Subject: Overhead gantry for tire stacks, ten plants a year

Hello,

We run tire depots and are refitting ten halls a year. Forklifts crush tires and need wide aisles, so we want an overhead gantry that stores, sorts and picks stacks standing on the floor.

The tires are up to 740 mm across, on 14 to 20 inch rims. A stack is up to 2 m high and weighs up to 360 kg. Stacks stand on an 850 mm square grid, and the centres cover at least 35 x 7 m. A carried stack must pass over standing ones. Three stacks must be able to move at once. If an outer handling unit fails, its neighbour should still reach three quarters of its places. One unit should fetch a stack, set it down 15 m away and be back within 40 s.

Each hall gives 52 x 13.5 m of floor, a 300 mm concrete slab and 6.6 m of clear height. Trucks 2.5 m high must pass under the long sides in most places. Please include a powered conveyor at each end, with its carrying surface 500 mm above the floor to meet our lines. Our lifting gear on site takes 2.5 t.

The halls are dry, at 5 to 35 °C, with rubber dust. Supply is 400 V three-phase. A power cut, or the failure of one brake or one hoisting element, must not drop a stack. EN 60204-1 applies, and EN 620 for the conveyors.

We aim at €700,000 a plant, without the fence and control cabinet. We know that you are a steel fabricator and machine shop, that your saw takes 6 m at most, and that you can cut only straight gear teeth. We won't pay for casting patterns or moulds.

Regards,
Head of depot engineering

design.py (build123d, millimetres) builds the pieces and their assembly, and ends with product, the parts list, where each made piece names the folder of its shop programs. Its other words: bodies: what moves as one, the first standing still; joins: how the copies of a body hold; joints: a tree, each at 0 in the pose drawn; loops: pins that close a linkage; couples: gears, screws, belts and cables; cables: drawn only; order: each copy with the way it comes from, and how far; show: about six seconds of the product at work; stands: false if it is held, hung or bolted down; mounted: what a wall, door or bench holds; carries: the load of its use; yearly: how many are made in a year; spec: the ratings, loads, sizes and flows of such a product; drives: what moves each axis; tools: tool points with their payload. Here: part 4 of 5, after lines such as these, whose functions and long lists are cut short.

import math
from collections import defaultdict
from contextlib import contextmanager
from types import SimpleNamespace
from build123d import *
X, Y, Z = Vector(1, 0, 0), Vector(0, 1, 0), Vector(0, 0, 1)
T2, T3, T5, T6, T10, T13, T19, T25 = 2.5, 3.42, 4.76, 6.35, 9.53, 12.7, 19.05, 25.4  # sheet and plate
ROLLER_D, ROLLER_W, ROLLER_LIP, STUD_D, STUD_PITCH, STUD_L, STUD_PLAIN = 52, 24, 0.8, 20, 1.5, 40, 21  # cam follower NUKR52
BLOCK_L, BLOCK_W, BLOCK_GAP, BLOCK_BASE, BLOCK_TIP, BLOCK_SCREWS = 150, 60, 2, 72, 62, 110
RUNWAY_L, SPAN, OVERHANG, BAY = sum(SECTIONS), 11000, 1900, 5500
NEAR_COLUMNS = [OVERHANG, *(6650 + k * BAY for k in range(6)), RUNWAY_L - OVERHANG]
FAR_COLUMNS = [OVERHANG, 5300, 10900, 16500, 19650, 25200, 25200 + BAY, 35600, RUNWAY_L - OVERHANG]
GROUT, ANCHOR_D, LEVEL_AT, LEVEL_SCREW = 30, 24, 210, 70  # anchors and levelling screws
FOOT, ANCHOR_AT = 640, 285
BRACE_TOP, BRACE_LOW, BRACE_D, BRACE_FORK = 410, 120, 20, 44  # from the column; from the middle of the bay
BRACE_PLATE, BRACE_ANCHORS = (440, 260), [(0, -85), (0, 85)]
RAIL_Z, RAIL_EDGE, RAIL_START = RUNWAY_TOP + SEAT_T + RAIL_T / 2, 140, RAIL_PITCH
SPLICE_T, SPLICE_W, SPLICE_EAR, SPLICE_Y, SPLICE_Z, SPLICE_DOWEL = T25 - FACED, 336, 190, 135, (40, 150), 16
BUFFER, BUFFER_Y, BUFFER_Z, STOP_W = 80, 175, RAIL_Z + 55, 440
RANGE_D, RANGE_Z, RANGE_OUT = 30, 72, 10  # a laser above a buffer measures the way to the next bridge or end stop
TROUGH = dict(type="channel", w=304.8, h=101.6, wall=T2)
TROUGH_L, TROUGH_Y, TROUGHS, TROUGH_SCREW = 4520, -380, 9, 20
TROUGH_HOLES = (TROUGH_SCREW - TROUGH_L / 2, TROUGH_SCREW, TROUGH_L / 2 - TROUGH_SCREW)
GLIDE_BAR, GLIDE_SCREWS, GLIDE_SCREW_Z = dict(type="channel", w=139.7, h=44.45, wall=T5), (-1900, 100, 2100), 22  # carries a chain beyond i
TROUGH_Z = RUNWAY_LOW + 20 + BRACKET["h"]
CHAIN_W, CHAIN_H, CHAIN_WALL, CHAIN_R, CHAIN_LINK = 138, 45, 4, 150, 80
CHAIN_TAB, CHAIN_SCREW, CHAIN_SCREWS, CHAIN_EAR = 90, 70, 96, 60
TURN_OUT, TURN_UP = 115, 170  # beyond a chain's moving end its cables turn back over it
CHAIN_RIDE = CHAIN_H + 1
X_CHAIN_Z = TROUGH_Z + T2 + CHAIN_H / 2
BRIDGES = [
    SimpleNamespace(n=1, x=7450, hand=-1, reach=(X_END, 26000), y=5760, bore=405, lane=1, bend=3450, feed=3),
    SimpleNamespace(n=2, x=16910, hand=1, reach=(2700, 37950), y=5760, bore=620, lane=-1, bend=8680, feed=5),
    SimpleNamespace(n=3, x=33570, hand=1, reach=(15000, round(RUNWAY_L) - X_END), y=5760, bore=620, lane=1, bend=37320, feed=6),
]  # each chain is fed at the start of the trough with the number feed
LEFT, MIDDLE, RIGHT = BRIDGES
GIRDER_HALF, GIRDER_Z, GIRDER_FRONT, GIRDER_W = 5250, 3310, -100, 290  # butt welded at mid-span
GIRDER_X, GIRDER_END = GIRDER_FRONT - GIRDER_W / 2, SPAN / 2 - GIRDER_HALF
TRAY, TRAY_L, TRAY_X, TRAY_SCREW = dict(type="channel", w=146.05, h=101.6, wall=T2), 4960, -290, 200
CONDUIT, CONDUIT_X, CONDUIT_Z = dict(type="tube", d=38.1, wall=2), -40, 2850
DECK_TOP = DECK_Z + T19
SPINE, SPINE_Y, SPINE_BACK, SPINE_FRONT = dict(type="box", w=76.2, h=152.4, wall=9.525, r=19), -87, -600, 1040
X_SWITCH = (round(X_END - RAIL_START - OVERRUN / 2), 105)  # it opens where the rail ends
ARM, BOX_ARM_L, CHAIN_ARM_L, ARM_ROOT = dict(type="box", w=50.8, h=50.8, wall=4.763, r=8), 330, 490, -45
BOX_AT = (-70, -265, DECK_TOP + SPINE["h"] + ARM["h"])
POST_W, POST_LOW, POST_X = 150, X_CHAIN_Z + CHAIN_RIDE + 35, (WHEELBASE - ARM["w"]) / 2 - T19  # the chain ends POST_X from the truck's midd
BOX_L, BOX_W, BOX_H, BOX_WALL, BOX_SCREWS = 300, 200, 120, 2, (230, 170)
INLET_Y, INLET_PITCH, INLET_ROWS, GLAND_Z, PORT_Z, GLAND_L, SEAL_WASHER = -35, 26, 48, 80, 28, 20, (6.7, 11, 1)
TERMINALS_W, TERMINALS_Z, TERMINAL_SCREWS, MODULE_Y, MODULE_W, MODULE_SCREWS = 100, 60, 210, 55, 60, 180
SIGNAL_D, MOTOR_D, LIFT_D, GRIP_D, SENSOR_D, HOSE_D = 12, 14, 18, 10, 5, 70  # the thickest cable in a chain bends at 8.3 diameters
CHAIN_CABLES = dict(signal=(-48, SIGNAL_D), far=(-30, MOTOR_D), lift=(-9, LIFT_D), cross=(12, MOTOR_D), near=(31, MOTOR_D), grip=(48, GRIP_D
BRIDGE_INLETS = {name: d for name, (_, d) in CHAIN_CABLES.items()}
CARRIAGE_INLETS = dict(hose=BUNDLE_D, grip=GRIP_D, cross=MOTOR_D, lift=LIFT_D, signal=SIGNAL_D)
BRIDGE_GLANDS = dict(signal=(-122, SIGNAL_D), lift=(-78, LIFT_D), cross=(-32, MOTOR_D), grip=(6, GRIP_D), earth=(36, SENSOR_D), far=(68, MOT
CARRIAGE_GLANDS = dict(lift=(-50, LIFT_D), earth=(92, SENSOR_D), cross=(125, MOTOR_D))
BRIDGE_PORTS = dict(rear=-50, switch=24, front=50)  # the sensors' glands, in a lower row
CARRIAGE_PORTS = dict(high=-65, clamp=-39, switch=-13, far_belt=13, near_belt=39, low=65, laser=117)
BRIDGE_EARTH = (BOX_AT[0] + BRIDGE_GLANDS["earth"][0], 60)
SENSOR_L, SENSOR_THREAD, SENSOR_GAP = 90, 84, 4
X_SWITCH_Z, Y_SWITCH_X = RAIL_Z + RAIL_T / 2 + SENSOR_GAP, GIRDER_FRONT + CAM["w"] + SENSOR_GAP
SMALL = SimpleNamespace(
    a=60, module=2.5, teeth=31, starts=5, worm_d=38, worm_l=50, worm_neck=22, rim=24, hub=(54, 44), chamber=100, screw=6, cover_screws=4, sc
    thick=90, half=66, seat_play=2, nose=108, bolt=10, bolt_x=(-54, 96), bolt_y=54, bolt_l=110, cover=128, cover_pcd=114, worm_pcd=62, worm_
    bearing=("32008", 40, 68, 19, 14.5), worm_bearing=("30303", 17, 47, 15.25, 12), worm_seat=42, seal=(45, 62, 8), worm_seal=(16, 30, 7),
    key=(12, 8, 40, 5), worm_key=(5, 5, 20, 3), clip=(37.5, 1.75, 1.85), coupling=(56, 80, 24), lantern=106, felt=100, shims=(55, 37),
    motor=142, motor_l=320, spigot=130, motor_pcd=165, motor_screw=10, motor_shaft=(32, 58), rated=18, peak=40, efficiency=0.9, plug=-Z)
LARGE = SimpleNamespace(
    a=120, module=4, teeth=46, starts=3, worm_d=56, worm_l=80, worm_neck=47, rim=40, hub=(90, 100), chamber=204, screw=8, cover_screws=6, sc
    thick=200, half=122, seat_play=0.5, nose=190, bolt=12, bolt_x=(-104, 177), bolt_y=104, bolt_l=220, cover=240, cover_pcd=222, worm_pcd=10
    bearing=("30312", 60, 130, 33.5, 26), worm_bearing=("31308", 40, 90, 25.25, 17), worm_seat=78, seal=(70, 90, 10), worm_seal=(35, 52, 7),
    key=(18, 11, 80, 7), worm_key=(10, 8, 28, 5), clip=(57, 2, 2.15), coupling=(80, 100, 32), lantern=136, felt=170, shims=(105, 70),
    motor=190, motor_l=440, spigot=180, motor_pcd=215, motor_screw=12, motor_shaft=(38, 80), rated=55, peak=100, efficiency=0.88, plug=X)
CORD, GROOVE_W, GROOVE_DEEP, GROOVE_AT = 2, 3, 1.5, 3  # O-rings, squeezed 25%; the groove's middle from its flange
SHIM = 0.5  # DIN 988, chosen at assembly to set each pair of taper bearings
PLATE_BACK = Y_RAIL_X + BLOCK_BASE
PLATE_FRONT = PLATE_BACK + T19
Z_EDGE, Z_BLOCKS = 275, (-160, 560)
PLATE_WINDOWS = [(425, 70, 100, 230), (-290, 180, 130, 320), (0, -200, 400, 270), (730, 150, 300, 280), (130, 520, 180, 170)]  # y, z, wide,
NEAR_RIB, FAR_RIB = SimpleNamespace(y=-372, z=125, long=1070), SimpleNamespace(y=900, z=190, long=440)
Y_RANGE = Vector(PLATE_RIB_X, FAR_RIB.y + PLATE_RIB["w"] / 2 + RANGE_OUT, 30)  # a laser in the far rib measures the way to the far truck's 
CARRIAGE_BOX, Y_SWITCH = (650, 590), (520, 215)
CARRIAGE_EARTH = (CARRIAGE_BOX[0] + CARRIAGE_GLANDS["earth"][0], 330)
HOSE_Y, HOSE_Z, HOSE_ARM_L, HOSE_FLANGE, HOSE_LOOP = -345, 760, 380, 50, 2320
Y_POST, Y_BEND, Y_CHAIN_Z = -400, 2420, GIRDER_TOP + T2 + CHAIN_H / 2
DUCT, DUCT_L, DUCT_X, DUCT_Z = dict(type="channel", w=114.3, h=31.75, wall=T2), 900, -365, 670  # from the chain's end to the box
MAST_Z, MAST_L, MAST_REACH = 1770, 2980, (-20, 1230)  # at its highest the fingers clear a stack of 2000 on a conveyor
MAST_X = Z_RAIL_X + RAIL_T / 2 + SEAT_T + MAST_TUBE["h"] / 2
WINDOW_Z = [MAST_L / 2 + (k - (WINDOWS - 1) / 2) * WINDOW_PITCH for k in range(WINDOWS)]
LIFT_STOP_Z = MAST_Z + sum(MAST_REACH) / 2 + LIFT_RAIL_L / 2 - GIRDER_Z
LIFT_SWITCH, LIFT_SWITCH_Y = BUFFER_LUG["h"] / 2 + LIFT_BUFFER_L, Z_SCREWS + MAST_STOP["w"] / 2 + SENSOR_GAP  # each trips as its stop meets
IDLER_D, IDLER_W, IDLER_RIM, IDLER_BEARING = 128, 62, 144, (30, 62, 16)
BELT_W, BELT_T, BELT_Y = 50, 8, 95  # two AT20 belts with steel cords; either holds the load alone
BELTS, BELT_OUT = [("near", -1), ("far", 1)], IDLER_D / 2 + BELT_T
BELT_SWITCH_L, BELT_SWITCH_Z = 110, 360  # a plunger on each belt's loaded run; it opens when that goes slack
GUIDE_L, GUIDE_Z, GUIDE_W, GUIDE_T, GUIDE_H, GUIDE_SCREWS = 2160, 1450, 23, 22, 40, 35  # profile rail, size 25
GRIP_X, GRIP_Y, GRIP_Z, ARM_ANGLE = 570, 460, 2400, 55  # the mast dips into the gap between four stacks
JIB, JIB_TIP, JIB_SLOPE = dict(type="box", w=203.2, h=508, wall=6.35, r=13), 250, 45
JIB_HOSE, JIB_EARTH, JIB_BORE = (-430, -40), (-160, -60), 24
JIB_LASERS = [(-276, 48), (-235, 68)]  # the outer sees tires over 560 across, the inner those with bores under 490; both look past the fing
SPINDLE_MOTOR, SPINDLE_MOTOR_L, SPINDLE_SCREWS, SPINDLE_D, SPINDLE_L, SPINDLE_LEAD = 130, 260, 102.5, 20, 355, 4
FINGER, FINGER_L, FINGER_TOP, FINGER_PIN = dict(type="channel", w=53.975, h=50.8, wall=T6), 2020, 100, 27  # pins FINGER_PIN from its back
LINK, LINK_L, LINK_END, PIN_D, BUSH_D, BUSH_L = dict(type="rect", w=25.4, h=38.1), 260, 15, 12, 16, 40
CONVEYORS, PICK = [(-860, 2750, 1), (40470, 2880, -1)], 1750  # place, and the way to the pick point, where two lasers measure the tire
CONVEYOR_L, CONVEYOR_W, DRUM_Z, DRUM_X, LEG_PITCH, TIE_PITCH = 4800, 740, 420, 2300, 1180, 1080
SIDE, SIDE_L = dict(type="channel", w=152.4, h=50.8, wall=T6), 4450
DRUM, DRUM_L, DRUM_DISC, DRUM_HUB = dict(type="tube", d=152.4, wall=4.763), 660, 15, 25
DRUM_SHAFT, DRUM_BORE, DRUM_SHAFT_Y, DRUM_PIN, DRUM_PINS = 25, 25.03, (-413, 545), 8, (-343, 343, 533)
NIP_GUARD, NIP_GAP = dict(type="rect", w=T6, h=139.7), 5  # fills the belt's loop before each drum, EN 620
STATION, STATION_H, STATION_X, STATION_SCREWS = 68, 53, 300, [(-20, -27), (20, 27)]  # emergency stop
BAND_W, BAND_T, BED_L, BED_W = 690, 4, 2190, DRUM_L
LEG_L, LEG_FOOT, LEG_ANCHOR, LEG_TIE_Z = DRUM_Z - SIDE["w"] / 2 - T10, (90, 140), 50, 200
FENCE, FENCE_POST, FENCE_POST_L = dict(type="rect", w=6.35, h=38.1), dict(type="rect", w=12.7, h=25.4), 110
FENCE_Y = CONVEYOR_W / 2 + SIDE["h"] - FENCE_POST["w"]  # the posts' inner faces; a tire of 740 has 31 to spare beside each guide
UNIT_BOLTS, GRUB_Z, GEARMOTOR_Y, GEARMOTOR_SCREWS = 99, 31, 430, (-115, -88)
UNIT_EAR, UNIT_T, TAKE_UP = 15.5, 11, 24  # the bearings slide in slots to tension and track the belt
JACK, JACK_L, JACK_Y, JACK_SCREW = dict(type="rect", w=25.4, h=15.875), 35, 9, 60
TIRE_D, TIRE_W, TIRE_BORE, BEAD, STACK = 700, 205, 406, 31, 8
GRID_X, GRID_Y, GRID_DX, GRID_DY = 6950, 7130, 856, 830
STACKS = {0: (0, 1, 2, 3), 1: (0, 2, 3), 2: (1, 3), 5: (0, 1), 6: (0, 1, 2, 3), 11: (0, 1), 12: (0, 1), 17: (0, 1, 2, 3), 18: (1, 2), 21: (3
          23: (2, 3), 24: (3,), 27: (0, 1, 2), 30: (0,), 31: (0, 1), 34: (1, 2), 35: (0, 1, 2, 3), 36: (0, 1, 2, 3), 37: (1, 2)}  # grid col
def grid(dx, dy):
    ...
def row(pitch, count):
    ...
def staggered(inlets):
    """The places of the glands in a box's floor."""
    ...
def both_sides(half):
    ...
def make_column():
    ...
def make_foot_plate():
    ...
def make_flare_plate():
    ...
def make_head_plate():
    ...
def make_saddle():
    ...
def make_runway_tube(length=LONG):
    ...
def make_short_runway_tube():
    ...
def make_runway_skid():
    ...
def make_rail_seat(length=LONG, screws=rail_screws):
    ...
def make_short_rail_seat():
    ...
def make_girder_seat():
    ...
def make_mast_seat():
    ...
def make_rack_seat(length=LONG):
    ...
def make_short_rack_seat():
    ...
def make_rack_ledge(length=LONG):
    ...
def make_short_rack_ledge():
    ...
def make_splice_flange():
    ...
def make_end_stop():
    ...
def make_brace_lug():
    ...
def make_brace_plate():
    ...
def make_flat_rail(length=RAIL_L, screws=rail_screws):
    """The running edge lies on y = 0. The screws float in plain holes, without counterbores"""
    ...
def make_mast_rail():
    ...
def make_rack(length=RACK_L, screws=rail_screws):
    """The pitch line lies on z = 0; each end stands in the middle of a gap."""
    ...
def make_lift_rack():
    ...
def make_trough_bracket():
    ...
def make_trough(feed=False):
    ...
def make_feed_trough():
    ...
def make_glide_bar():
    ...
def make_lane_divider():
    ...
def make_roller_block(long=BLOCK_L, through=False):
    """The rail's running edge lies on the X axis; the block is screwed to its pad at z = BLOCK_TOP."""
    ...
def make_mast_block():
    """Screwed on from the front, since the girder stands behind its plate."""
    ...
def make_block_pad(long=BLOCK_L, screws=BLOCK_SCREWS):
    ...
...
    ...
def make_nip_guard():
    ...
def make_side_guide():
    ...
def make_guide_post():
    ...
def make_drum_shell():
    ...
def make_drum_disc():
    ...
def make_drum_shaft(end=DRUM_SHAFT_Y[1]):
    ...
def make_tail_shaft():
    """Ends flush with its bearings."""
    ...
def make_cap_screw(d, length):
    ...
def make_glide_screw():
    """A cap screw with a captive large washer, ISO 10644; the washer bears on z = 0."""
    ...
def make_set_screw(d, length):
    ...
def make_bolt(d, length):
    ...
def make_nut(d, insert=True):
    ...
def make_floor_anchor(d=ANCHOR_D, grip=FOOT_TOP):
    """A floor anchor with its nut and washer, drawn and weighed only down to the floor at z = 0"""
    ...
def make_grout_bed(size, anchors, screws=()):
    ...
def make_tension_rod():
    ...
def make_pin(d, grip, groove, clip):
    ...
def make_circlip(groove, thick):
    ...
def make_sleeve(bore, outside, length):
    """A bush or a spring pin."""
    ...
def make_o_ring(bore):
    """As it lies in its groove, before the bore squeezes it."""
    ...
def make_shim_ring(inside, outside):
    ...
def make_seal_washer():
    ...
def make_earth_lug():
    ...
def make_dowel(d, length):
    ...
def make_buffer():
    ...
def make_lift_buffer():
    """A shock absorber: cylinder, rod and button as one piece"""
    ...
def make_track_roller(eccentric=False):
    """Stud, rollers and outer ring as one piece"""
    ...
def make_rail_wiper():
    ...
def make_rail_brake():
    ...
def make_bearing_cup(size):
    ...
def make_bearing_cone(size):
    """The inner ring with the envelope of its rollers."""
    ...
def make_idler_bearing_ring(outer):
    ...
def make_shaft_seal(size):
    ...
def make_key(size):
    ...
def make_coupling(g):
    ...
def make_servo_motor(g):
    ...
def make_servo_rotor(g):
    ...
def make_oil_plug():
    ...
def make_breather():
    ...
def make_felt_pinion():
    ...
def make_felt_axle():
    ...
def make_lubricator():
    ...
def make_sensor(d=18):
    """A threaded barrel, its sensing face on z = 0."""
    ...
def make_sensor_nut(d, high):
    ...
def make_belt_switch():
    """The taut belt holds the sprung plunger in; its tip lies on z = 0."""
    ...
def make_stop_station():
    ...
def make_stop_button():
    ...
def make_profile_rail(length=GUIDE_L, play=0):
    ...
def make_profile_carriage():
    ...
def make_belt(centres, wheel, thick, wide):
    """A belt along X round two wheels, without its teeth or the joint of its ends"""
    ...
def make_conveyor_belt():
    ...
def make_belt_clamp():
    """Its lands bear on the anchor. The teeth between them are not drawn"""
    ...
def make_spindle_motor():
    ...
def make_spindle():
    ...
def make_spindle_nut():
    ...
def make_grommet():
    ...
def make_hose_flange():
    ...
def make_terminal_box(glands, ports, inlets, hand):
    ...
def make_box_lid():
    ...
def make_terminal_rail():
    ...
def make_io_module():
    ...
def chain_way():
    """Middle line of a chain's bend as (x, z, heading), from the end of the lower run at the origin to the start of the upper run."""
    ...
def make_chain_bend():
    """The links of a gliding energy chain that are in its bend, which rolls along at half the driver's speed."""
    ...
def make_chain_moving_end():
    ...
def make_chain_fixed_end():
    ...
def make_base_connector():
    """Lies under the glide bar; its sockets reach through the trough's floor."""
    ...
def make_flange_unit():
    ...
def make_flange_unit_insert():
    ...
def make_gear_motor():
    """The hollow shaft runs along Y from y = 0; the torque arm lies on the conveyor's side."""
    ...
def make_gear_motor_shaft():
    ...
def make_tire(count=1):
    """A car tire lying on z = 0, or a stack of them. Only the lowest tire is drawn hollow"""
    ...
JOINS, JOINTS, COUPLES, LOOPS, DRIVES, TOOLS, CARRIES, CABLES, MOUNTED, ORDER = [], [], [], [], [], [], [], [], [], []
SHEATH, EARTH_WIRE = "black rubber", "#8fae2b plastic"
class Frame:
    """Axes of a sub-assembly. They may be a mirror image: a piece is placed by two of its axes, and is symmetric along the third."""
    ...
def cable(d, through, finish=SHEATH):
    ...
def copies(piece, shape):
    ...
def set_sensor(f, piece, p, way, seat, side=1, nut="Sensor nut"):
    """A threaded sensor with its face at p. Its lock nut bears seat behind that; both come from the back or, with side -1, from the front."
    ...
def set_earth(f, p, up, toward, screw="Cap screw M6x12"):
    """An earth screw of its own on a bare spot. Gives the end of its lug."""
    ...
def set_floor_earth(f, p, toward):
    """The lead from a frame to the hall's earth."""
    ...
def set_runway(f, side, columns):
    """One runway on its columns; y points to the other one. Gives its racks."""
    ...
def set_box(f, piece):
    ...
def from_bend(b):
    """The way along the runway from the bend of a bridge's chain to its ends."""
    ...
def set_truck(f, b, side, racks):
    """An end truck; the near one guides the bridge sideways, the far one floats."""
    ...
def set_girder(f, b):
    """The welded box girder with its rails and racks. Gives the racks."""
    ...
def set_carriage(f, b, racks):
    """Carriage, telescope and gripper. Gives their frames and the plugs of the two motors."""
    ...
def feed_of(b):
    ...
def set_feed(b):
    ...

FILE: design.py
def set_chain(feed, name, joint, driver, lower, upper):
    """A gliding energy chain from its fixed end at feed; lower and upper are the lengths from its bend to its two ends. Gives a cable's way round the bend."""
    f, axis = feed.sub((-lower, 0, 0)), next(j for j in JOINTS if j["name"] == joint)
    Frame(f.body).joint(name, "slide", f.origin, axis["axis"], range=[way / 2 for way in axis["range"]], lifts_off=True)
    bend, moving = f.sub(body=name), f.sub(body=driver)
    COUPLES.append({"follows": name, "drive": joint, "ratio": 0.5, "cable": True})
    bend.thread_in("Chain bend")
    moving.thread_in("Chain moving end", (upper, 0, CHAIN_RIDE))
    moving.screws("Cap screw M8x16", [(upper - 6, y, CHAIN_RIDE + CHAIN_EAR) for y in row(CHAIN_SCREWS, 2)], -X)
    for y in row(CHAIN_W / 3, 3):
        cable(CHAIN_H - 1, [bend.on((0, y, 0), X), f.on((lower - CHAIN_LINK, y, 0), X)], "black plastic")
        cable(CHAIN_H - 1, [bend.on((chain_way()[-1][0], y, CHAIN_RIDE), X), moving.on((upper - CHAIN_LINK, y, CHAIN_RIDE), X)], "black plastic")
    return lambda y: [bend.on((x, y, z), X.rotate(Axis.Y, -a)) for x, z, a in chain_way()]


def set_bridge_wiring(f, b, near, far):
    """The runway's chain, the bridge's box, and the cables to what the bridge carries."""
    away, feed = from_bend(b) * b.hand, feed_of(b)
    lane, lower = feed.origin.Y, abs(feed.origin.X - b.bend)
    round_bend = set_chain(feed, f"runway chain {b.n}", f"travel {b.n}", f.body, lower, abs(b.x - b.bend) + POST_X)
    set_box(f.sub(BOX_AT).true(y=Y, z=Z), "Bridge box" if b.hand > 0 else "Left bridge box")

    ride, (box_x, box_y, box_z) = X_CHAIN_Z + CHAIN_RIDE, BOX_AT
    for name, (x, y) in staggered(BRIDGE_INLETS).items():
        off, d = CHAIN_CABLES[name]
        turn = [(away * (POST_X + out), lane + off, ride + up) for out, up in ((0, 0), (TURN_OUT, 0), (TURN_OUT, TURN_UP), (-40, TURN_UP))]
        riser = [(box_x + x, box_y + INLET_Y + off, ride + TURN_UP), (box_x + x, box_y + y, box_z - 30), (box_x + x, box_y + y, box_z + TERMINALS_Z)]
        cable(d, [feed.on((CHAIN_TAB, off, 0), -X), *round_bend(off), *f.route(d, *turn, (box_x + away * 140, *riser[0][1:]), *riser)])
    level = box_z + GLAND_Z
    x = {name: box_x + at for name, (at, _) in BRIDGE_GLANDS.items()}
    start = lambda name: (x[name], box_y + INLET_Y + TERMINALS_W / 2, level)
    cable(MOTOR_D, f.route(MOTOR_D, start("near"), (x["near"], SPINE_Y, level), (near.X, 0, level), (near.X, near.Y, level), near))
    drop, far = GIRDER_END + 80, Vector(far.X, SPAN - far.Y, far.Z)
    cable(MOTOR_D, f.route(MOTOR_D, start("far"), (x["far"], drop, level), (CONDUIT_X, drop, CONDUIT_Z), (CONDUIT_X, SPAN - drop, CONDUIT_Z),
                           (x["far"], SPAN - drop, level), (x["far"], far.Y, level), (far.X, far.Y, level), far))
    lug = set_earth(f, (*BRIDGE_EARTH, DECK_TOP), Z, -Y)
    cable(SENSOR_D, f.route(SENSOR_D, start("earth"), (lug.X, 0, level), (lug.X, 0, lug.Z), lug), EARTH_WIRE)

    def along_spine(name, way, y, leave, end):
        """From the I/O module along the spine, and down beside it to the line of the sensor."""
        x, high, low = box_x + BRIDGE_PORTS[name], box_z + PORT_Z, box_z - ARM["h"] + SENSOR_D
        return [(x, box_y + MODULE_Y + MODULE_W / 2, high), (x, y, high), (box_x + way * BOX_L / 2, y, high), (box_x + way * (BOX_L / 2 + 60), y, low),
                (way * leave, y, low), (way * leave, end[1], low), (way * leave, *end[1:]), end]

    for name, way, face in (("rear", -1, SPINE_BACK - T25), ("front", 1, SPINE_FRONT + T25)):
        at = Vector(face + way * RANGE_OUT, way * b.hand * BUFFER_Y, BUFFER_Z + RANGE_Z)  # those of neighbouring bridges look past each other
        set_sensor(f, "Range sensor", at, X * -way, RANGE_OUT, side=-1, nut="Range sensor nut")
        cable(SENSOR_D, f.route(SENSOR_D, *along_spine(name, way, SPINE_Y - 20, 425, tuple(at - X * (way * SENSOR_L)))))
    cable(SENSOR_D, f.route(SENSOR_D, *along_spine("switch", 1, SPINE_Y, 400, (*X_SWITCH, DECK_TOP + 38)), (*X_SWITCH, X_SWITCH_Z + SENSOR_L)))


def set_carriage_wiring(f, b, feed, c, m, g, cross, lift):
    """The bridge's chain, the carriage's box, and the cables to what the carriage carries."""
    round_bend = set_chain(feed, f"bridge chain {b.n}", f"cross {b.n}", c.body, b.y + Y_BEND - feed.origin.Y, Y_BEND - Y_POST)
    set_box(c.true((PLATE_FRONT, *CARRIAGE_BOX), y=-Z, z=X), "Carriage box" if b.hand > 0 else "Left carriage box")
    (box_y, box_z), terminal = CARRIAGE_BOX, INLET_Y + TERMINALS_W / 2

    def into_box(name, start, off=0):
        """Along the duct from start, over the chain and through the carriage plate."""
        lane, high = DUCT_X - row(20, len(CARRIAGE_INLETS))[list(CARRIAGE_INLETS).index(name)] + off, DUCT_Z + T2 + LIFT_D / 2 + 0.5
        y, z = staggered(CARRIAGE_INLETS)[name]
        y, z = box_y + y - off, box_z - z
        return [(lane, start, high), (lane, y, high), (TRAY_X + 90, y, high), (PLATE_BACK - 45, y, z), (PLATE_FRONT + TERMINALS_Z, y, z)]

    for name in ("signal", "lift", "cross", "grip"):
        (off, d), x, level, ride = CHAIN_CABLES[name], BOX_AT[0] + BRIDGE_GLANDS[name][0], BOX_AT[2] + GLAND_Z, Y_CHAIN_Z + CHAIN_RIDE - GIRDER_Z
        cable(d, f.route(d, (x, BOX_AT[1] + terminal, level), (x, -60, level), (TRAY_X + off, -60, Y_CHAIN_Z), (TRAY_X + off, SPAN / 2, Y_CHAIN_Z)) + round_bend(off)
              + c.route(d, (TRAY_X + off, Y_POST, ride), (TRAY_X + off, Y_POST - TURN_OUT, ride), *into_box(name, Y_POST - TURN_OUT)))

    level = PLATE_FRONT + GLAND_Z
    y = {name: box_y + at for name, (at, _) in CARRIAGE_GLANDS.items()}
    start = lambda name: (level, y[name], box_z - terminal)
    cable(MOTOR_D, c.route(MOTOR_D, start("cross"), (level, y["cross"], 200), (cross.X, y["cross"], 80), (cross.X, y["cross"], cross.Z), cross))
    cable(LIFT_D, c.route(LIFT_D, start("lift"), (level, y["lift"], 380), (level, 440, 380), (level, 440, lift.Z + 80), lift + Z * 80, lift))
    lug = set_earth(c, (PLATE_FRONT, *CARRIAGE_EARTH), X, Z)
    cable(SENSOR_D, c.route(SENSOR_D, start("earth"), (level, lug.Y, lug.Z + 95), lug + Z * 25, lug), EARTH_WIRE)
    level, behind = PLATE_FRONT + PORT_Z, MAST_X - BELT_OUT - BELT_SWITCH_L
    down_to = lambda name, z: [(level, box_y + CARRIAGE_PORTS[name], high) for high in (box_z - MODULE_Y - MODULE_W / 2, z)]
    for name, y, z in (("high", LIFT_SWITCH_Y + SENSOR_L, LIFT_SWITCH), ("clamp", Z_EDGE + BLOCK_GAP + BLOCK_W, 0), ("low", LIFT_SWITCH_Y + SENSOR_L, -LIFT_SWITCH)):
        cable(SENSOR_D, c.route(SENSOR_D, *down_to(name, LIFT_STOP_Z + z), (level, y, LIFT_STOP_Z + z)))
    cable(SENSOR_D, c.route(SENSOR_D, *down_to("switch", Y_SWITCH[1]), (level + 15, *Y_SWITCH), (Y_SWITCH_X + SENSOR_L, *Y_SWITCH)))
    tail = Y_RANGE - Y * SENSOR_L
    drop = tail - Y * (5 * SENSOR_D)
    cable(SENSOR_D, c.route(SENSOR_D, *down_to("laser", CARRIAGE_EARTH[1]), (drop.X, drop.Y, FAR_RIB.z), drop, tail))
    for name, side in BELTS:
        window, z = PLATE_WINDOWS[0][0], 150 + 10 * side
        cable(SENSOR_D, c.route(SENSOR_D, *down_to(name + "_belt", z), (level, window, z), (behind - 22, window, z), (behind - 22, side * BELT_Y, z),
                                (behind - 22, side * BELT_Y, BELT_SWITCH_Z), (behind, side * BELT_Y, BELT_SWITCH_Z)))

    foot = hose_foot()
    r, loop = (foot.Y - HOSE_Y) / 2, m.sub((foot.X - MAST_X, (foot.Y + HOSE_Y) / 2, HOSE_LOOP - MAST_Z))

    def through_hose(off):
        return [c.on((foot.X, HOSE_Y + off, HOSE_Z - ARM["h"] / 2 - HOSE_FLANGE), -Z), loop.on((0, off - r, 0), -Z), loop.on((0, 0, off - r), Y), loop.on((0, r - off, 0), Z),
                g.on((JIB_HOSE[0] - off, JIB_HOSE[1], T19 - HOSE_FLANGE), Z)]

    cable(HOSE_D, through_hose(0), "dark grey plastic")
    plug, (outer, inner), tail = T19 + JIB["wall"] + SPINDLE_MOTOR_L - 50, JIB_LASERS, SENSOR_L - 20
    lug, beside = set_earth(g, (*JIB_EARTH, T19 + JIB["wall"]), Z, -X, "Cap screw M6x8"), (GRIP_D + SENSOR_D) / 2
    for d, off, end, finish in ((GRIP_D, 0, [(-200, 0, plug), (-90, 0, plug)], SHEATH),
                                (SENSOR_D, beside, [(JIB_HOSE[0], 10, tail + 30), (*outer, tail + 30), (*outer, tail)], SHEATH),
                                (SENSOR_D, -beside, [(lug.X - 120, lug.Y, 70), lug - X * 30, lug], EARTH_WIRE)):
        mouth, y, duct = (JIB_HOSE[0] - off, JIB_HOSE[1]), HOSE_Y + off, into_box("hose", HOSE_Y + 200, off)
        cable(d, c.route(d, *duct[::-1], (duct[0][0], y, HOSE_Z), (foot.X - 140, y, HOSE_Z))
              + [c.on((foot.X - 33, y, HOSE_Z + 13), X), c.on((foot.X, y, HOSE_Z - 20), -Z)] + through_hose(off) + g.route(d, (*mouth, T19 + 12), (*mouth, end[0][2]), *end), finish)
    cable(SENSOR_D, g.route(SENSOR_D, (*outer, tail), (*outer, tail + 30), (*inner, tail + 30), (*inner, tail)))  # from a Y plug on the outer laser


def set_bridge(b, near_racks, far_racks):
    f = FLOOR.joint(f"travel {b.n}", "slide", (b.x, 0, RAIL_Z), X, body=f"bridge {b.n}", range=[x - b.x for x in b.reach]).sub((b.x, 0, 0), X * b.hand)
    near, far = set_truck(f, b, "near", near_racks), set_truck(f.sub((0, SPAN, 0), y=-Y), b, "far", far_racks)
    racks, feed = set_girder(f, b), f.sub((TRAY_X, SPAN / 2 - TRAY_SCREW + CHAIN_SCREW, Y_CHAIN_Z), -Y, X)
    feed.put("Chain fixed end")
    feed.screws("Cap screw M6x16", [(CHAIN_SCREW, y, CHAIN_WALL - CHAIN_H / 2) for y in row(CHAIN_SCREWS, 2)], Z)
    set_bridge_wiring(f, b, near, far)
    set_carriage_wiring(f, b, feed, *set_carriage(f, b, racks))


def to_floor_duct(f, d, p, way):
    """A conveyor's cable, from p down to the floor."""
    drop = Vector(p) + way * 50
    low = Vector(drop.X, drop.Y, d / 2)
    cable(d, f.route(d, p, *[drop] * (way != -Z), low, low + Y * 200))


def set_conveyor(f, n, pick):
    top, leg_y = DRUM_Z + SIDE["w"] / 2, (CONVEYOR_W + SIDE["h"]) / 2
    web_y, ear, legs = CONVEYOR_W / 2 + T6, UNIT_BOLTS / 2 + UNIT_EAR - DRUM_X, []
    with f.group(f"conveyor frame {n}"):
        sides = [f.put("Conveyor side", (0, -CONVEYOR_W / 2, DRUM_Z), y=Z, z=-Y)]
        ties = [f.put("Conveyor tie", (x, 0, DRUM_Z + DRUM["d"] / 2 - T5 - ARM["h"] / 2), x=Y, z=-Z, weld=sides) for x in row(TIE_PITCH, 5)]
        guards = [f.put("Nip guard", (x, 0, DRUM_Z), x=Y, weld=sides) for x in row(2 * (DRUM_X - NIP_GAP) - DRUM["d"] - NIP_GUARD["w"], 2)]
        sides.append(f.put("Conveyor side", (0, CONVEYOR_W / 2, DRUM_Z), Y, y=Z, z=Y, weld=ties + guards))
        for k, x in enumerate(row(BED_L, 2)):
            f.put("Slider bed", (x, 0, DRUM_Z + (DRUM["d"] - T5) / 2), weld=ties[2 * k:2 * k + 3])
        for out, side in zip((-1, 1), sides):
            cheeks = [f.put("Drum cheek", (end * DRUM_X, out * (web_y - T6 / 2), DRUM_Z), X * end, x=X * end, y=Z, weld=[side]) for end in (-1, 1)]
            for x, above in zip(row(LEG_PITCH, 5), [cheeks[0], side, side, side, cheeks[1]]):
                legs.append(f.put("Conveyor leg", (x, out * leg_y, T10 + LEG_L / 2), -Z, x=Z, z=X, weld=[above]))
                f.put("Leg plate", (x, out * leg_y, T10 / 2), -Z, y=Y * out, weld=legs[-1:])
            posts = [f.put("Guide post", (x, out * (FENCE_Y + FENCE_POST["w"] / 2), top + FENCE_POST_L / 2), x=Z, y=Y, weld=[side]) for x in row(TIE_PITCH, 5)]
            guide = f.put("Side guide", (0, out * (FENCE_Y - FENCE["w"] / 2), top + FENCE_POST_L - FENCE["h"] / 2), weld=posts)
            eye = Vector(pick + 30 * out, out * (FENCE_Y - FENCE["w"]), top + FENCE_POST_L + PORT_Z)
            f.put("Sensor lug", eye + Vector(0, out * T6 / 2, -PORT_Z), x=Z, z=Y, weld=[guide])
            set_sensor(f, "Tire sensor", eye, Y * out, T6)
            to_floor_duct(f, SENSOR_D, eye + Y * (out * SENSOR_L), Y * out)
            f.put("Jack lug", (ear + JACK_SCREW / 2, out * (web_y + JACK_L / 2), DRUM_Z), Y * out, x=Y * out, z=X, weld=[side])
        for k in (0, 4):
            f.put("Conveyor tie", (row(LEG_PITCH, 5)[k], 0, LEG_TIE_Z), X, x=Y, z=-Z, weld=legs[k::5])
    MOUNTED.extend(f.screws("Leg anchor", [(x, y) for x in row(LEG_PITCH, 5) for y in row(2 * (leg_y + LEG_ANCHOR), 2)], Z))
    station = f.true((STATION_X, web_y, DRUM_Z), y=Z, z=Y)
    station.step([station.place("Stop station"), station.place("Stop button", (0, 0, STATION_H - 20))], Z)
    station.screws("Cap screw M5x12", [(x, y, 5) for x, y in STATION_SCREWS], Z)
    to_floor_duct(f, SENSOR_D, (STATION_X, web_y + STATION_H - 4, DRUM_Z - STATION / 2), -Z)
    set_floor_earth(f, (DRUM_X + GEARMOTOR_SCREWS[0], -leg_y, top), -Y)
    shells = []
    for end, name in ((-1, f"tail drum {n}"), (1, f"conveyor {n}")):
        at = f.sub((end * DRUM_X, 0, DRUM_Z))
        drum = at.joint(name, "hinge", (0, 0, 0), Y, body=name if end < 0 else f"drive drum {n}")
        with at.group(drum.body + " with discs", X * end):
            shells.append(drum.put("Drum shell", x=Y))
            for out in (-Y, Y):
                drum.put("Drum disc", out * (DRUM_L / 2 - DRUM_DISC), out, x=Z, z=out, weld=shells[-1:])
        shaft = drum.put("Drum shaft" if end > 0 else "Tail shaft", way=Y, travel=1000, x=Y)
        for out in (-Y, Y):
            web = out * web_y
            at.step([at.place("Flange unit", web, z=out), drum.place("Flange unit insert", web, x=X * end, z=out)], out, 250)
            drum.screws("Set screw", [web + out * GRUB_Z + X * (DRUM_SHAFT / 2 + 6) * end], X * end)
            at.screws("Cap screw M10x30", [web + out * UNIT_T + X * x for x in row(UNIT_BOLTS, 2)], out)
            at.step([at.place("Lock nut M10", out * (CONVEYOR_W / 2) + X * x, z=-out) for x in row(UNIT_BOLTS, 2)], [out * -15, Z * -150])
        if end > 0:
            motor = at.step([at.place("Gear motor", (0, GEARMOTOR_Y, 0)), drum.place("Gear motor shaft", (0, GEARMOTOR_Y, 0))], Y, 250)
            at.screws("Cap screw M6x16", [(x, leg_y, SIDE["w"] / 2 + 8) for x in GEARMOTOR_SCREWS], Z)
            DRIVES.append({"joint": name, "by": motor, "rated": 150, "peak": 220, "speed": 288, "brake": True})
            to_floor_duct(f, SIGNAL_D, (DRUM_X - 175, GEARMOTOR_Y + 65, DRUM_Z - 37), -Z)
        JOINS.extend([pin, shaft, "press"] for pin in drum.screws("Spring pin", [(0, y, 0) for y in DRUM_PINS[:2 + (end > 0)]], Z))
    belt = f.thread_in("Conveyor belt", (0, 0, DRUM_Z), x=X, z=Y)
    COUPLES.append({"follows": f"tail drum {n}", "drive": f"conveyor {n}", "between": shells, "belt": belt})
    for out in (-Y, Y):  # these push the tail drum out
        f.put("Jack screw", Vector(ear + JACK_SCREW, 0, DRUM_Z) + out * (web_y + JACK_Y), [X * JACK_SCREW, out * 150], z=X)


def set_plant():
    racks = set_runway(FLOOR, "near", NEAR_COLUMNS), set_runway(FLOOR.sub((0, SPAN, 0), y=-Y), "far", FAR_COLUMNS)
    middles = [RUNWAY_L / 2 + x for x in row(TROUGH_L, TROUGHS)]
    FLOOR.step([FLOOR.place("Feed trough" if k in (LEFT.feed, MIDDLE.feed, RIGHT.feed - 1) else "Trough", (x, TROUGH_Y, TROUGH_Z)) for k, x in enumerate(middles)], Z, 400)
    FLOOR.step([FLOOR.place("Lane divider", (x, TROUGH_Y, TROUGH_Z + T2)) for x in middles], Z, 400)
    FLOOR.screws("Cap screw M6x12", [(x + dx, TROUGH_Y, TROUGH_Z + 2 * T2) for x in middles for dx in TROUGH_HOLES], Z)
    for b in BRIDGES:
        set_feed(b)
    for lane, xs in ((LEFT.lane, middles[LEFT.feed:RIGHT.feed]), (MIDDLE.lane, middles[MIDDLE.feed:])):
        FLOOR.step([FLOOR.place("Glide bar", (x, TROUGH_Y + lane * (TROUGH["w"] - 2 * T2 - GLIDE_BAR["w"]) / 2, TROUGH_Z + T2 + GLIDE_BAR["h"]), x=X * lane, z=-Z) for x in xs], Z, 400)
        FLOOR.screws("Glide screw", [(x + lane * dx, TROUGH_Y + lane * TROUGH["w"] / 2, TROUGH_Z + T2 + GLIDE_SCREW_Z) for x in xs for dx in GLIDE_SCREWS], Y * lane, 30)
    for b in BRIDGES:
        set_bridge(b, *racks)
    for n, (x, y, way) in enumerate(CONVEYORS, 1):
        set_conveyor(FLOOR.sub((x, y, 0)), n, way * PICK)
        JOINS.append([FLOOR.put("Tire", (x - 200, y, DRUM_Z + DRUM["d"] / 2 + BAND_T)), f"Conveyor belt-{n}", "rests"])
    MOUNTED.extend(FLOOR.step([FLOOR.place("Tire stack", (GRID_X + i * GRID_DX, GRID_Y + j * GRID_DY, 0)) for i, rows in STACKS.items() for j in rows], Z, 50))


def over(b, i, j):
    """The moves that bring a bridge's gripper over a place of the floor grid."""
    return {f"travel {b.n}": GRID_X + i * GRID_DX - b.hand * GRIP_X - b.x, f"cross {b.n}": GRID_Y + j * GRID_DY - GRIP_Y - b.y}


def lifted(*heights):
    """The moves that bring the three masts to these heights."""
    rates = lambda b: [("lift", 1)] + [(f"{belt} upper idler", -b.hand * math.degrees(2 / IDLER_D)) for belt, _ in BELTS]
    return {f"{joint} {b.n}": height * rate for b, height in zip(BRIDGES, heights) for joint, rate in rates(b)}


FLOOR = Frame("frame")

if __name__ == "__main__":
    set_plant()
    assembly = Compound(children=[
        *copies("Column", make_column()),  # Column
        *copies("Foot plate", make_foot_plate()),  # Foot plate
        *copies("Flare plate", make_flare_plate()),  # Flare plate
        *copies("Head plate", make_head_plate()),  # Head plate
        *copies("Saddle", make_saddle()),  # Saddle
        *copies("Runway tube", make_runway_tube()),  # Runway tube
        *copies("Short runway tube", make_short_runway_tube()),  # Short runway tube
        *copies("Runway skid", make_runway_skid()),  # Runway skid
        *copies("Rail seat", make_rail_seat()),  # Rail seat
        *copies("Short rail seat", make_short_rail_seat()),  # Short rail seat
        *copies("Rack seat", make_rack_seat()),  # Rack seat
        *copies("Short rack seat", make_short_rack_seat()),  # Short rack seat
        *copies("Rack ledge", make_rack_ledge()),  # Rack ledge
        *copies("Short rack ledge", make_short_rack_ledge()),  # Short rack ledge
        *copies("Splice flange", make_splice_flange()),  # Splice flange
        *copies("End stop", make_end_stop()),  # End stop
        *copies("Brace lug", make_brace_lug()),  # Brace lug
        *copies("Brace plate", make_brace_plate()),  # Brace plate
        *copies("Trough bracket", make_trough_bracket()),  # Trough bracket
        *copies("Trough", make_trough()),  # Trough
        *copies("Feed trough", make_feed_trough()),  # Feed trough
        *copies("Lane divider", make_lane_divider()),  # Lane divider
        *copies("Glide bar", make_glide_bar()),  # Glide bar
        *copies("Flat rail", make_flat_rail()),  # Flat rail
        *copies("Rack", make_rack()),  # Rack
        *copies("Roller block", make_roller_block()),  # Roller block
        *copies("Mast block", make_mast_block()),  # Mast block
        *copies("Block pad", make_block_pad()),  # Block pad
        *copies("Mast block pad", make_mast_block_pad()),  # Mast block pad
        *copies("Truck deck", make_truck_deck()),  # Truck deck
        *copies("Far truck deck", make_far_truck_deck()),  # Far truck deck
        *copies("Gear bracket", make_gear_bracket()),  # Gear bracket
        *copies("Truck spine", make_truck_spine()),  # Truck spine
        *copies("Bumper", make_bumper()),  # Bumper
        *copies("Truck cheek", make_truck_cheek()),  # Truck cheek
        *copies("Truck gusset", make_truck_gusset()),  # Truck gusset
        *copies("Box arm", make_box_arm()),  # Box arm
        *copies("Chain arm", make_chain_arm()),  # Chain arm
        *copies("Chain post", make_chain_post()),  # Chain post
        *copies("Girder web", make_girder_web()),  # Girder web
        *copies("Bottom flange", make_bottom_flange()),  # Bottom flange
        *copies("Top flange", make_top_flange()),  # Top flange
        *copies("Diaphragm", make_diaphragm()),  # Diaphragm
        *copies("Girder end plate", make_girder_end_plate()),  # Girder end plate
        *copies("Girder seat", make_girder_seat()),  # Girder seat
        *copies("Chain tray", make_chain_tray()),  # Chain tray
        *copies("Glide channel", make_glide_channel()),  # Glide channel
        *copies("Conduit", make_conduit()),  # Conduit
        *copies("Conduit hanger", make_conduit_hanger()),  # Conduit hanger
        *copies("Carriage stop", make_carriage_stop()),  # Carriage stop
        *copies("Switch flag", make_switch_flag()),  # Switch flag
        *copies("Gear housing", make_gear_housing()),  # Gear housing
        *copies("Pinion shaft", make_pinion_shaft()),  # Pinion shaft
        *copies("Output cover", make_output_cover()),  # Output cover
        *copies("Blind cover", make_blind_cover()),  # Blind cover
        *copies("Worm cover", make_worm_cover()),  # Worm cover
        *copies("Motor flange", make_motor_flange()),  # Motor flange
        *copies("Lift gear housing", make_lift_gear_housing()),  # Lift gear housing
        *copies("Lift pinion shaft", make_lift_pinion_shaft()),  # Lift pinion shaft
        *copies("Lift output cover", make_lift_output_cover()),  # Lift output cover
        *copies("Lift blind cover", make_lift_blind_cover()),  # Lift blind cover
        *copies("Lift worm cover", make_lift_worm_cover()),  # Lift worm cover
        *copies("Lift motor flange", make_lift_motor_flange()),  # Lift motor flange
        *copies("Carriage plate", make_carriage_plate()),  # Carriage plate
        *copies("Near rib", make_near_rib()),  # Near rib
        *copies("Far rib", make_far_rib()),  # Far rib
        *copies("Striker", make_striker()),  # Striker
        *copies("Belt anchor", make_belt_anchor()),  # Belt anchor
        *copies("Buffer lug", make_buffer_lug()),  # Buffer lug
        *copies("Sensor lug", make_sensor_lug()),  # Sensor lug
        *copies("Hose arm", make_hose_arm()),  # Hose arm
        *copies("Chain driver", make_chain_driver()),  # Chain driver
        *copies("Cable duct", make_cable_duct()),  # Cable duct
        *copies("Mast tube", make_mast_tube()),  # Mast tube
        *copies("Mast web", make_mast_web()),  # Mast web
        *copies("Idler shelf", make_idler_shelf()),  # Idler shelf
        *copies("Mast seat", make_mast_seat()),  # Mast seat
        *copies("Guide seat", make_guide_seat()),  # Guide seat
        *copies("Mast rail", make_mast_rail()),  # Mast rail
        *copies("Lift rack", make_lift_rack()),  # Lift rack
        *copies("Mast stop", make_mast_stop()),  # Mast stop
        *copies("Rack stop", make_rack_stop()),  # Rack stop
        *copies("Slide stop", make_slide_stop()),  # Slide stop
        *copies("Idler bracket", make_idler_bracket()),  # Idler bracket
        *copies("Idler", make_idler()),  # Idler
        *copies("Idler axle", make_idler_axle()),  # Idler axle
        *copies("Slide plate", make_slide_plate()),  # Slide plate
        *copies("Slide pad", make_slide_pad()),  # Slide pad
        *copies("Slide anchor", make_slide_anchor()),  # Slide anchor
        *copies("Jib", make_jib()),  # Jib
        *copies("Left jib", make_left_jib()),  # Left jib
        *copies("Gripper pad", make_gripper_pad()),  # Gripper pad
        *copies("Stem flange", make_stem_flange()),  # Stem flange
        *copies("Stem", make_stem()),  # Stem
        *copies("Stem gusset", make_stem_gusset()),  # Stem gusset
        *copies("Stem end", make_stem_end()),  # Stem end
        *copies("Guide bush", make_guide_bush()),  # Guide bush
        *copies("Fork", make_fork()),  # Fork
        *copies("Finger", make_finger()),  # Finger
        *copies("Finger lip", make_finger_lip()),  # Finger lip
        *copies("Lip wedge", make_lip_wedge()),  # Lip wedge
        *copies("Link", make_link()),  # Link
        *copies("Pull tube", make_pull_tube()),  # Pull tube
        *copies("Pull flange", make_pull_flange()),  # Pull flange
        *copies("Pull end", make_pull_end()),  # Pull end
        *copies("Nose", make_nose()),  # Nose
        *copies("Conveyor side", make_conveyor_side()),  # Conveyor side
        *copies("Drum cheek", make_drum_cheek()),  # Drum cheek
        *copies("Jack lug", make_jack_lug()),  # Jack lug
        *copies("Conveyor leg", make_conveyor_leg()),  # Conveyor leg
        *copies("Conveyor tie", make_conveyor_tie()),  # Conveyor tie
        *copies("Leg plate", make_leg_plate()),  # Leg plate
        *copies("Slider bed", make_slider_bed()),  # Slider bed
        *copies("Nip guard", make_nip_guard()),  # Nip guard
        *copies("Side guide", make_side_guide()),  # Side guide
        *copies("Guide post", make_guide_post()),  # Guide post
        *copies("Drum shell", make_drum_shell()),  # Drum shell
        *copies("Drum disc", make_drum_disc()),  # Drum disc
        *copies("Drum shaft", make_drum_shaft()),  # Drum shaft
        *copies("Tail shaft", make_tail_shaft()),  # Tail shaft
        *copies("Cap screw M5x12", make_cap_screw(5, 12)),  # Cap screw M5x12
        *copies("Cap screw M5x16", make_cap_screw(5, 16)),  # Cap screw M5x16
        *copies("Cap screw M5x20", make_cap_screw(5, 20)),  # Cap screw M5x20
        *copies("Cap screw M6x8", make_cap_screw(6, 8)),  # Cap screw M6x8
        *copies("Cap screw M6x12", make_cap_screw(6, 12)),  # Cap screw M6x12
        *copies("Cap screw M6x16", make_cap_screw(6, 16)),  # Cap screw M6x16
        *copies("Cap screw M6x20", make_cap_screw(6, 20)),  # Cap screw M6x20
        *copies("Cap screw M6x25", make_cap_screw(6, 25)),  # Cap screw M6x25
        *copies("Cap screw M8x16", make_cap_screw(8, 16)),  # Cap screw M8x16
        *copies("Cap screw M8x25", make_cap_screw(8, 25)),  # Cap screw M8x25
        *copies("Cap screw M8x30", make_cap_screw(8, 30)),  # Cap screw M8x30
        *copies("Cap screw M10x30", make_cap_screw(10, 30)),  # Cap screw M10x30
        *copies("Cap screw M10x40", make_cap_screw(10, 40)),  # Cap screw M10x40
        *copies("Cap screw M10x50", make_cap_screw(10, 50)),  # Cap screw M10x50
        *copies("Cap screw M10x70", make_cap_screw(10, 70)),  # Cap screw M10x70
        *copies("Cap screw M10x75", make_cap_screw(10, 75)),  # Cap screw M10x75
        *copies("Cap screw M10x110", make_cap_screw(10, 110)),  # Cap screw M10x110
        *copies("Cap screw M12x30", make_cap_screw(12, 30)),  # Cap screw M12x30
        *copies("Cap screw M12x35", make_cap_screw(12, 35)),  # Cap screw M12x35
        *copies("Cap screw M12x220", make_cap_screw(12, 220)),  # Cap screw M12x220
        *copies("Cap screw M16x45", make_cap_screw(16, 45)),  # Cap screw M16x45
        *copies("Cap screw M16x100", make_cap_screw(16, 100)),  # Cap screw M16x100
        *copies("Cap screw M16x150", make_cap_screw(16, 150)),  # Cap screw M16x150
        *copies("Rail screw", make_cap_screw(10, 30)),  # Rail screw
        *copies("Bolt M16x35", make_bolt(16, 35)),  # Bolt M16x35
        *copies("Bolt M20x40", make_bolt(20, 40)),  # Bolt M20x40
        *copies("Bolt M20x50", make_bolt(20, 50)),  # Bolt M20x50
        *copies("Levelling screw", make_bolt(20, LEVEL_SCREW)),  # Levelling screw
        *copies("Lock nut M6", make_nut(6)),  # Lock nut M6
        *copies("Lock nut M10", make_nut(10)),  # Lock nut M10
        *copies("Roller nut", make_nut(STUD_D, insert=False)),  # Roller nut
        *copies("Set screw", make_set_screw(6, 6)),  # Set screw
        *copies("Jack screw", make_set_screw(10, JACK_SCREW)),  # Jack screw
        *copies("Belt jack screw", make_set_screw(10, 30)),  # Belt jack screw
        *copies("Dowel", make_dowel(10, 30)),  # Dowel
        *copies("Splice dowel", make_dowel(SPLICE_DOWEL, 40)),  # Splice dowel
        *copies("Spring pin", make_sleeve(5, DRUM_PIN, 40)),  # Spring pin
        *copies("Floor anchor", make_floor_anchor()),  # Floor anchor
        *copies("Leg anchor", make_floor_anchor(12, T10)),  # Leg anchor

        *copies("Grout bed", make_grout_bed((FOOT, FOOT), grid(2 * ANCHOR_AT, 2 * ANCHOR_AT), grid(2 * LEVEL_AT, 2 * ANCHOR_AT))),  # Grout bed
        *copies("Brace grout bed", make_grout_bed(BRACE_PLATE, BRACE_ANCHORS)),  # Brace grout bed
        *copies("Tension rod", make_tension_rod()),  # Tension rod
        *copies("Brace pin", make_pin(BRACE_D, BRACE_FORK, 19, 1.2)),  # Brace pin
        *copies("Link pin", make_pin(PIN_D, FINGER["w"], 11.5, 1)),  # Link pin
        *copies("Circlip 12", make_circlip(11.5, 1)),  # Circlip 12
        *copies("Circlip 20", make_circlip(19, 1.2)),  # Circlip 20
        *copies("Circlip 40", make_circlip(*SMALL.clip[:2])),  # Circlip 40
        *copies("Circlip 60", make_circlip(*LARGE.clip[:2])),  # Circlip 60
        *copies("Link bush", make_sleeve(PIN_D + 0.02, BUSH_D, BUSH_L)),  # Link bush
        *copies("Buffer", make_buffer()),  # Buffer
        *copies("Lift buffer", make_lift_buffer()),  # Lift buffer
        *copies("Track roller", make_track_roller()),  # Track roller
        *copies("Eccentric roller", make_track_roller(eccentric=True)),  # Eccentric roller
        *copies("Rail wiper", make_rail_wiper()),  # Rail wiper
        *copies("Rail brake", make_rail_brake()),  # Rail brake
        *copies("Worm", make_worm(SMALL)),  # Worm
        *copies("Worm wheel", make_worm_wheel(SMALL)),  # Worm wheel
        *copies("Output bearing cup", make_bearing_cup(SMALL.bearing)),  # Output bearing cup
        *copies("Output bearing cone", make_bearing_cone(SMALL.bearing)),  # Output bearing cone
        *copies("Worm bearing cup", make_bearing_cup(SMALL.worm_bearing)),  # Worm bearing cup
        *copies("Worm bearing cone", make_bearing_cone(SMALL.worm_bearing)),  # Worm bearing cone
        *copies("Output seal", make_shaft_seal(SMALL.seal)),  # Output seal
        *copies("Input seal", make_shaft_seal(SMALL.worm_seal)),  # Input seal
        *copies("Cover ring", make_o_ring(SMALL.chamber)),  # Cover ring
        *copies("Worm ring", make_o_ring(SMALL.worm_bearing[2])),  # Worm ring
        *copies("Output shim", make_shim_ring(SMALL.shims[0], SMALL.bearing[2])),  # Output shim
        *copies("Worm shim", make_shim_ring(SMALL.shims[1], SMALL.worm_bearing[2])),  # Worm shim
        *copies("Wheel key", make_key(SMALL.key)),  # Wheel key
        *copies("Worm key", make_key(SMALL.worm_key)),  # Worm key
        *copies("Coupling", make_coupling(SMALL)),  # Coupling
        *copies("Servo motor", make_servo_motor(SMALL)),  # Servo motor
        *copies("Servo rotor", make_servo_rotor(SMALL)),  # Servo rotor
        *copies("Lift worm", make_worm(LARGE)),  # Lift worm
        *copies("Lift worm wheel", make_worm_wheel(LARGE)),  # Lift worm wheel
        *copies("Lift output bearing cup", make_bearing_cup(LARGE.bearing)),  # Lift output bearing cup
        *copies("Lift output bearing cone", make_bearing_cone(LARGE.bearing)),  # Lift output bearing cone
        *copies("Lift worm bearing cup", make_bearing_cup(LARGE.worm_bearing)),  # Lift worm bearing cup
        *copies("Lift worm bearing cone", make_bearing_cone(LARGE.worm_bearing)),  # Lift worm bearing cone
        *copies("Lift output seal", make_shaft_seal(LARGE.seal)),  # Lift output seal
        *copies("Lift input seal", make_shaft_seal(LARGE.worm_seal)),  # Lift input seal
        *copies("Lift cover ring", make_o_ring(LARGE.chamber)),  # Lift cover ring
        *copies("Lift worm ring", make_o_ring(LARGE.worm_bearing[2])),  # Lift worm ring
        *copies("Lift output shim", make_shim_ring(LARGE.shims[0], LARGE.bearing[2])),  # Lift output shim
        *copies("Lift worm shim", make_shim_ring(LARGE.shims[1], LARGE.worm_bearing[2])),  # Lift worm shim
        *copies("Lift wheel key", make_key(LARGE.key)),  # Lift wheel key
        *copies("Lift worm key", make_key(LARGE.worm_key)),  # Lift worm key
        *copies("Lift coupling", make_coupling(LARGE)),  # Lift coupling
        *copies("Lift servo motor", make_servo_motor(LARGE)),  # Lift servo motor
        *copies("Lift servo rotor", make_servo_rotor(LARGE)),  # Lift servo rotor
        *copies("Oil plug", make_oil_plug()),  # Oil plug
        *copies("Breather", make_breather()),  # Breather
        *copies("Felt pinion", make_felt_pinion()),  # Felt pinion
        *copies("Felt axle", make_felt_axle()),  # Felt axle
        *copies("Lubricator", make_lubricator()),  # Lubricator
        *copies("Limit switch", make_sensor()),  # Limit switch
        *copies("Belt switch", make_belt_switch()),  # Belt switch
        *copies("Stack sensor", make_sensor()),  # Stack sensor
        *copies("Tire sensor", make_sensor()),  # Tire sensor
        *copies("Range sensor", make_sensor(RANGE_D)),  # Range sensor
        *copies("Sensor nut", make_sensor_nut(18, 4)),  # Sensor nut
        *copies("Range sensor nut", make_sensor_nut(RANGE_D, 5)),  # Range sensor nut
        *copies("Stop station", make_stop_station()),  # Stop station
        *copies("Stop button", make_stop_button()),  # Stop button
        *copies("Profile rail", make_profile_rail()),  # Profile rail
        *copies("Profile carriage", make_profile_carriage()),  # Profile carriage
        *copies("Idler bearing outer", make_idler_bearing_ring(True)),  # Idler bearing outer
        *copies("Idler bearing inner", make_idler_bearing_ring(False)),  # Idler bearing inner
        *copies("Lift belt", make_belt(WINDOW_Z[-1] - WINDOW_Z[0], IDLER_D, BELT_T, BELT_W)),  # Lift belt
        *copies("Belt clamp", make_belt_clamp()),  # Belt clamp
        *copies("Spindle motor", make_spindle_motor()),  # Spindle motor
        *copies("Spindle", make_spindle()),  # Spindle
        *copies("Spindle nut", make_spindle_nut()),  # Spindle nut
        *copies("Grommet", make_grommet()),  # Grommet
        *copies("Hose flange", make_hose_flange()),  # Hose flange
        *copies("Bridge box", make_terminal_box(BRIDGE_GLANDS, BRIDGE_PORTS, BRIDGE_INLETS, 1)),  # Bridge box
        *copies("Left bridge box", make_terminal_box(BRIDGE_GLANDS, BRIDGE_PORTS, BRIDGE_INLETS, -1)),  # Left bridge box
        *copies("Bridge box lid", make_box_lid()),  # Bridge box lid
        *copies("Carriage box", make_terminal_box(CARRIAGE_GLANDS, CARRIAGE_PORTS, CARRIAGE_INLETS, -1)),  # Carriage box
        *copies("Left carriage box", make_terminal_box(CARRIAGE_GLANDS, CARRIAGE_PORTS, CARRIAGE_INLETS, 1)),  # Left carriage box
        *copies("Carriage box lid", make_box_lid()),  # Carriage box lid
        *copies("Glide screw", make_glide_screw()),  # Glide screw
        *copies("Seal washer", make_seal_washer()),  # Seal washer
        *copies("Earth lug", make_earth_lug()),  # Earth lug
        *copies("Terminal rail", make_terminal_rail()),  # Terminal rail
        *copies("IO module", make_io_module()),  # IO module
        *copies("Chain fixed end", make_chain_fixed_end()),  # Chain fixed end
        *copies("Chain bend", make_chain_bend()),  # Chain bend
        *copies("Chain moving end", make_chain_moving_end()),  # Chain moving end
        *copies("Base connector", make_base_connector()),  # Base connector
        *copies("Flange unit", make_flange_unit()),  # Flange unit
        *copies("Flange unit insert", make_flange_unit_insert()),  # Flange unit insert
        *copies("Gear motor", make_gear_motor()),  # Gear motor
        *copies("Gear motor shaft", make_gear_motor_shaft()),  # Gear motor shaft
        *copies("Conveyor belt", make_conveyor_belt()),  # Conveyor belt
        *copies("Tire", make_tire()),  # Tire
        *copies("Gripped tires", make_tire(2)),  # Gripped tires
        *copies("Tire stack", make_tire(STACK)),  # Tire stack
    ])

GREY, RED = "#d9dbd6 paint", "#b3141a paint"
STEEL, RED_STEEL, PLATED, OILED = (("structural steel S355", finish) for finish in (GREY, RED, "zinc steel", "bright steel"))
SHEET, GALVANISED = ("mild steel S235", GREY), ("galvanised steel DX51D", "zinc steel")
HARD, SHAFT, CASED = ("steel C45", "ground steel"), ("steel C45", "blackened steel"), ("case-hardening steel 16MnCr5", "ground steel")
ALLOY, RED_ALLOY, BRONZE = ("aluminium 6061-T6", "aluminium"), ("aluminium 6061-T6", RED), ("phosphor bronze", "bronze")
FOLLOWER = "cam follower roller bearing NUKR52, 52 x 24, stud M20 x 1.5"
ECCENTRIC_FOLLOWER = "cam follower roller bearing NUKRE52, 52 x 24, eccentric collar 24, stud M20 x 1.5"
SERVO = "AC servo motor 400 V 8 kW, 18 N m rated, 40 N m peak, 4500 rpm, with thermal protector, 24 V holding brake and multi-turn absolute encoder"
LIFT_SERVO = "AC servo motor 400 V 16 kW, 55 N m rated, 100 N m peak, 2800 rpm, with thermal protector, 24 V holding brake 60 N m and multi-turn absolute encoder"
SPINDLE = "servo motor with lead screw Tr20 x 4 and flange nut, 400 V 2.3 kW, 15 N m rated, 22 N m peak, with thrust bearings, thermal protector, brake and absolute encoder"
OILER = "felt lubricating pinion, module 4, 18 teeth, with its axle"
PROFILE = f"profile rail and carriage 25, standard, {GUIDE_L} long, 26.5 kN"
BRIDGE_CASE, CARRIAGE_CASE = (f"terminal box 300 x 200 x 120 with lid and {count} cable glands" for count in (16, 15))
FLANGE_UNIT = "two-bolt flange bearing, series 205, bore 25, bolt centres 99"
GEAR_MOTOR = "helical worm gear motor 400 V 1.1 kW, 48 rpm, 150 N m, hollow shaft 25, with thermal protector, brake and encoder"
CHAIN = f"gliding energy chain {CHAIN_W} x {CHAIN_H}, radius {CHAIN_R}, cut to length, with end brackets and strain relief combs"
STOP_STATION = "emergency stop button in a surface box, two channels, 24 V 3 A"


def made(folder, stuff):
    return {"folder": folder, "material": stuff[0], "finish": stuff[1]}


def bought(name, material, finish, grams, **more):
    return {"bought": name, "material": material, "finish": finish, "grams": grams, **more}


def thread(male, d, pitch, start, end, x=0, y=0):
    return {"male": male, "d": d, "pitch": pitch, "from": [x, y, start], "to": [x, y, end]}


def worm_set(g, stuff, grams):
    """Bought as a matched pair, since the shop can neither hob a throat nor grind a worm's flanks"""
    return bought(f"worm reducer set, centres {g.a}, module {g.module}, {g.starts} starts on {g.teeth} teeth: hardened and ground worm, throated CuSn12Ni wheel", *stuff, grams)


def taper_bearing(size, grams):
    return bought("single-row tapered roller bearing ISO 355, {}, {} x {} x {}".format(*size), "bearing steel 100Cr6", "ground steel", grams)


def shaft_seal(size, grams):
    return bought("rotary shaft seal {} x {} x {}, type A, fkm".format(*size), "rubber FKM", "black rubber", grams)


def o_ring(bore):
    return {"bought": f"ORING {bore - 2 * GROOVE_DEEP:g}x{CORD}", "material": "rubber NBR"}


def shim_ring(inside, outside):
    return {"bought": f"shim ring {inside} x {outside} x {SHIM}, steel, DIN 988", "material": "steel", "finish": "bright steel"}


def parallel_key(size, grams):
    return bought("parallel key DIN6885 A {} x {} x {}, steel C45".format(*size), "steel C45", "bright steel", grams)


def tires(count):
    return bought(f"{count} x car tire 205/70 R16", "rubber", "#303030 rubber", 10000 * count, prop=True)


BOX_THREADS = [thread(False, 5, 0.8, 12, 2, x, y) for x, y in both_sides([(TERMINAL_SCREWS / 2, INLET_Y), (MODULE_SCREWS / 2, MODULE_Y)])]

product = {
    "name": "Overhead gantry tire handling system",
    "yearly": 10,
    "pieces": {
        "Column": made("column", STEEL),
        "Foot plate": made("foot_plate", STEEL),
        "Flare plate": made("flare_plate", STEEL),
        "Head plate": made("head_plate", STEEL),
        "Saddle": made("saddle", STEEL),
        "Runway tube": made("runway_tube", STEEL),
        "Short runway tube": made("short_runway_tube", STEEL),
        "Runway skid": made("runway_skid", STEEL),
        "Rail seat": made("rail_seat", STEEL),
        "Short rail seat": made("short_rail_seat", STEEL),
        "Rack seat": made("rack_seat", STEEL),
        "Short rack seat": made("short_rack_seat", STEEL),
        "Rack ledge": made("rack_ledge", STEEL),
        "Short rack ledge": made("short_rack_ledge", STEEL),
        "Splice flange": made("splice_flange", STEEL),
        "End stop": made("end_stop", STEEL),
        "Brace lug": made("brace_lug", STEEL),
        "Brace plate": made("brace_plate", STEEL),
        "Trough bracket": made("trough_bracket", STEEL),
        "Trough": made("trough", GALVANISED),
        "Feed trough": made("feed_trough", GALVANISED),
        "Lane divider": made("lane_divider", GALVANISED),
        "Glide bar": made("glide_bar", GALVANISED),
        "Flat rail": made("flat_rail", HARD),
        "Rack": made("rack", HARD),
        "Roller block": made("roller_block", RED_STEEL),
        "Mast block": made("mast_block", RED_STEEL),
        "Block pad": made("block_pad", STEEL),
        "Mast block pad": made("mast_block_pad", RED_STEEL),
        "Truck deck": made("truck_deck", STEEL),
        "Far truck deck": made("far_truck_deck", STEEL),
        "Gear bracket": made("gear_bracket", STEEL),
        "Truck spine": made("truck_spine", STEEL),
        "Bumper": made("bumper", STEEL),
        "Truck cheek": made("truck_cheek", STEEL),
        "Truck gusset": made("truck_gusset", STEEL),
        "Box arm": made("box_arm", STEEL),
        "Chain arm": made("chain_arm", STEEL),
        "Chain post": made("chain_post", STEEL),
        "Girder web": made("girder_web", STEEL),
        "Bottom flange": made("bottom_flange", STEEL),
        "Top flange": made("top_flange", STEEL),
        "Diaphragm": made("diaphragm", STEEL),
        "Girder end plate": made("girder_end_plate", STEEL),
        "Girder seat": made("girder_seat", STEEL),
        "Chain tray": made("chain_tray", SHEET),
        "Glide channel": made("glide_channel", SHEET),
        "Conduit": made("conduit", STEEL),
        "Conduit hanger": made("conduit_hanger", STEEL),
        "Carriage stop": made("carriage_stop", STEEL),
        "Switch flag": made("switch_flag", STEEL),
        "Gear housing": made("gear_housing", RED_ALLOY),
        "Pinion shaft": made("pinion_shaft", CASED),
        "Output cover": made("output_cover", RED_ALLOY),
        "Blind cover": made("blind_cover", RED_ALLOY),
        "Worm cover": made("worm_cover", RED_ALLOY),
        "Motor flange": made("motor_flange", RED_ALLOY),
        "Lift gear housing": made("lift_gear_housing", RED_ALLOY),
        "Lift pinion shaft": made("lift_pinion_shaft", CASED),
        "Lift output cover": made("lift_output_cover", RED_ALLOY),
        "Lift blind cover": made("lift_blind_cover", RED_ALLOY),
        "Lift worm cover": made("lift_worm_cover", RED_ALLOY),
        "Lift motor flange": made("lift_motor_flange", RED_ALLOY),
        "Carriage plate": made("carriage_plate", RED_STEEL),
        "Striker": made("striker", RED_STEEL),
        "Belt anchor": made("belt_anchor", RED_STEEL),
        "Buffer lug": made("buffer_lug", RED_STEEL),
        "Sensor lug": made("sensor_lug", STEEL),
        "Hose arm": made("hose_arm", RED_STEEL),
        "Chain driver": made("chain_driver", RED_STEEL),
        "Cable duct": made("cable_duct", RED_STEEL),
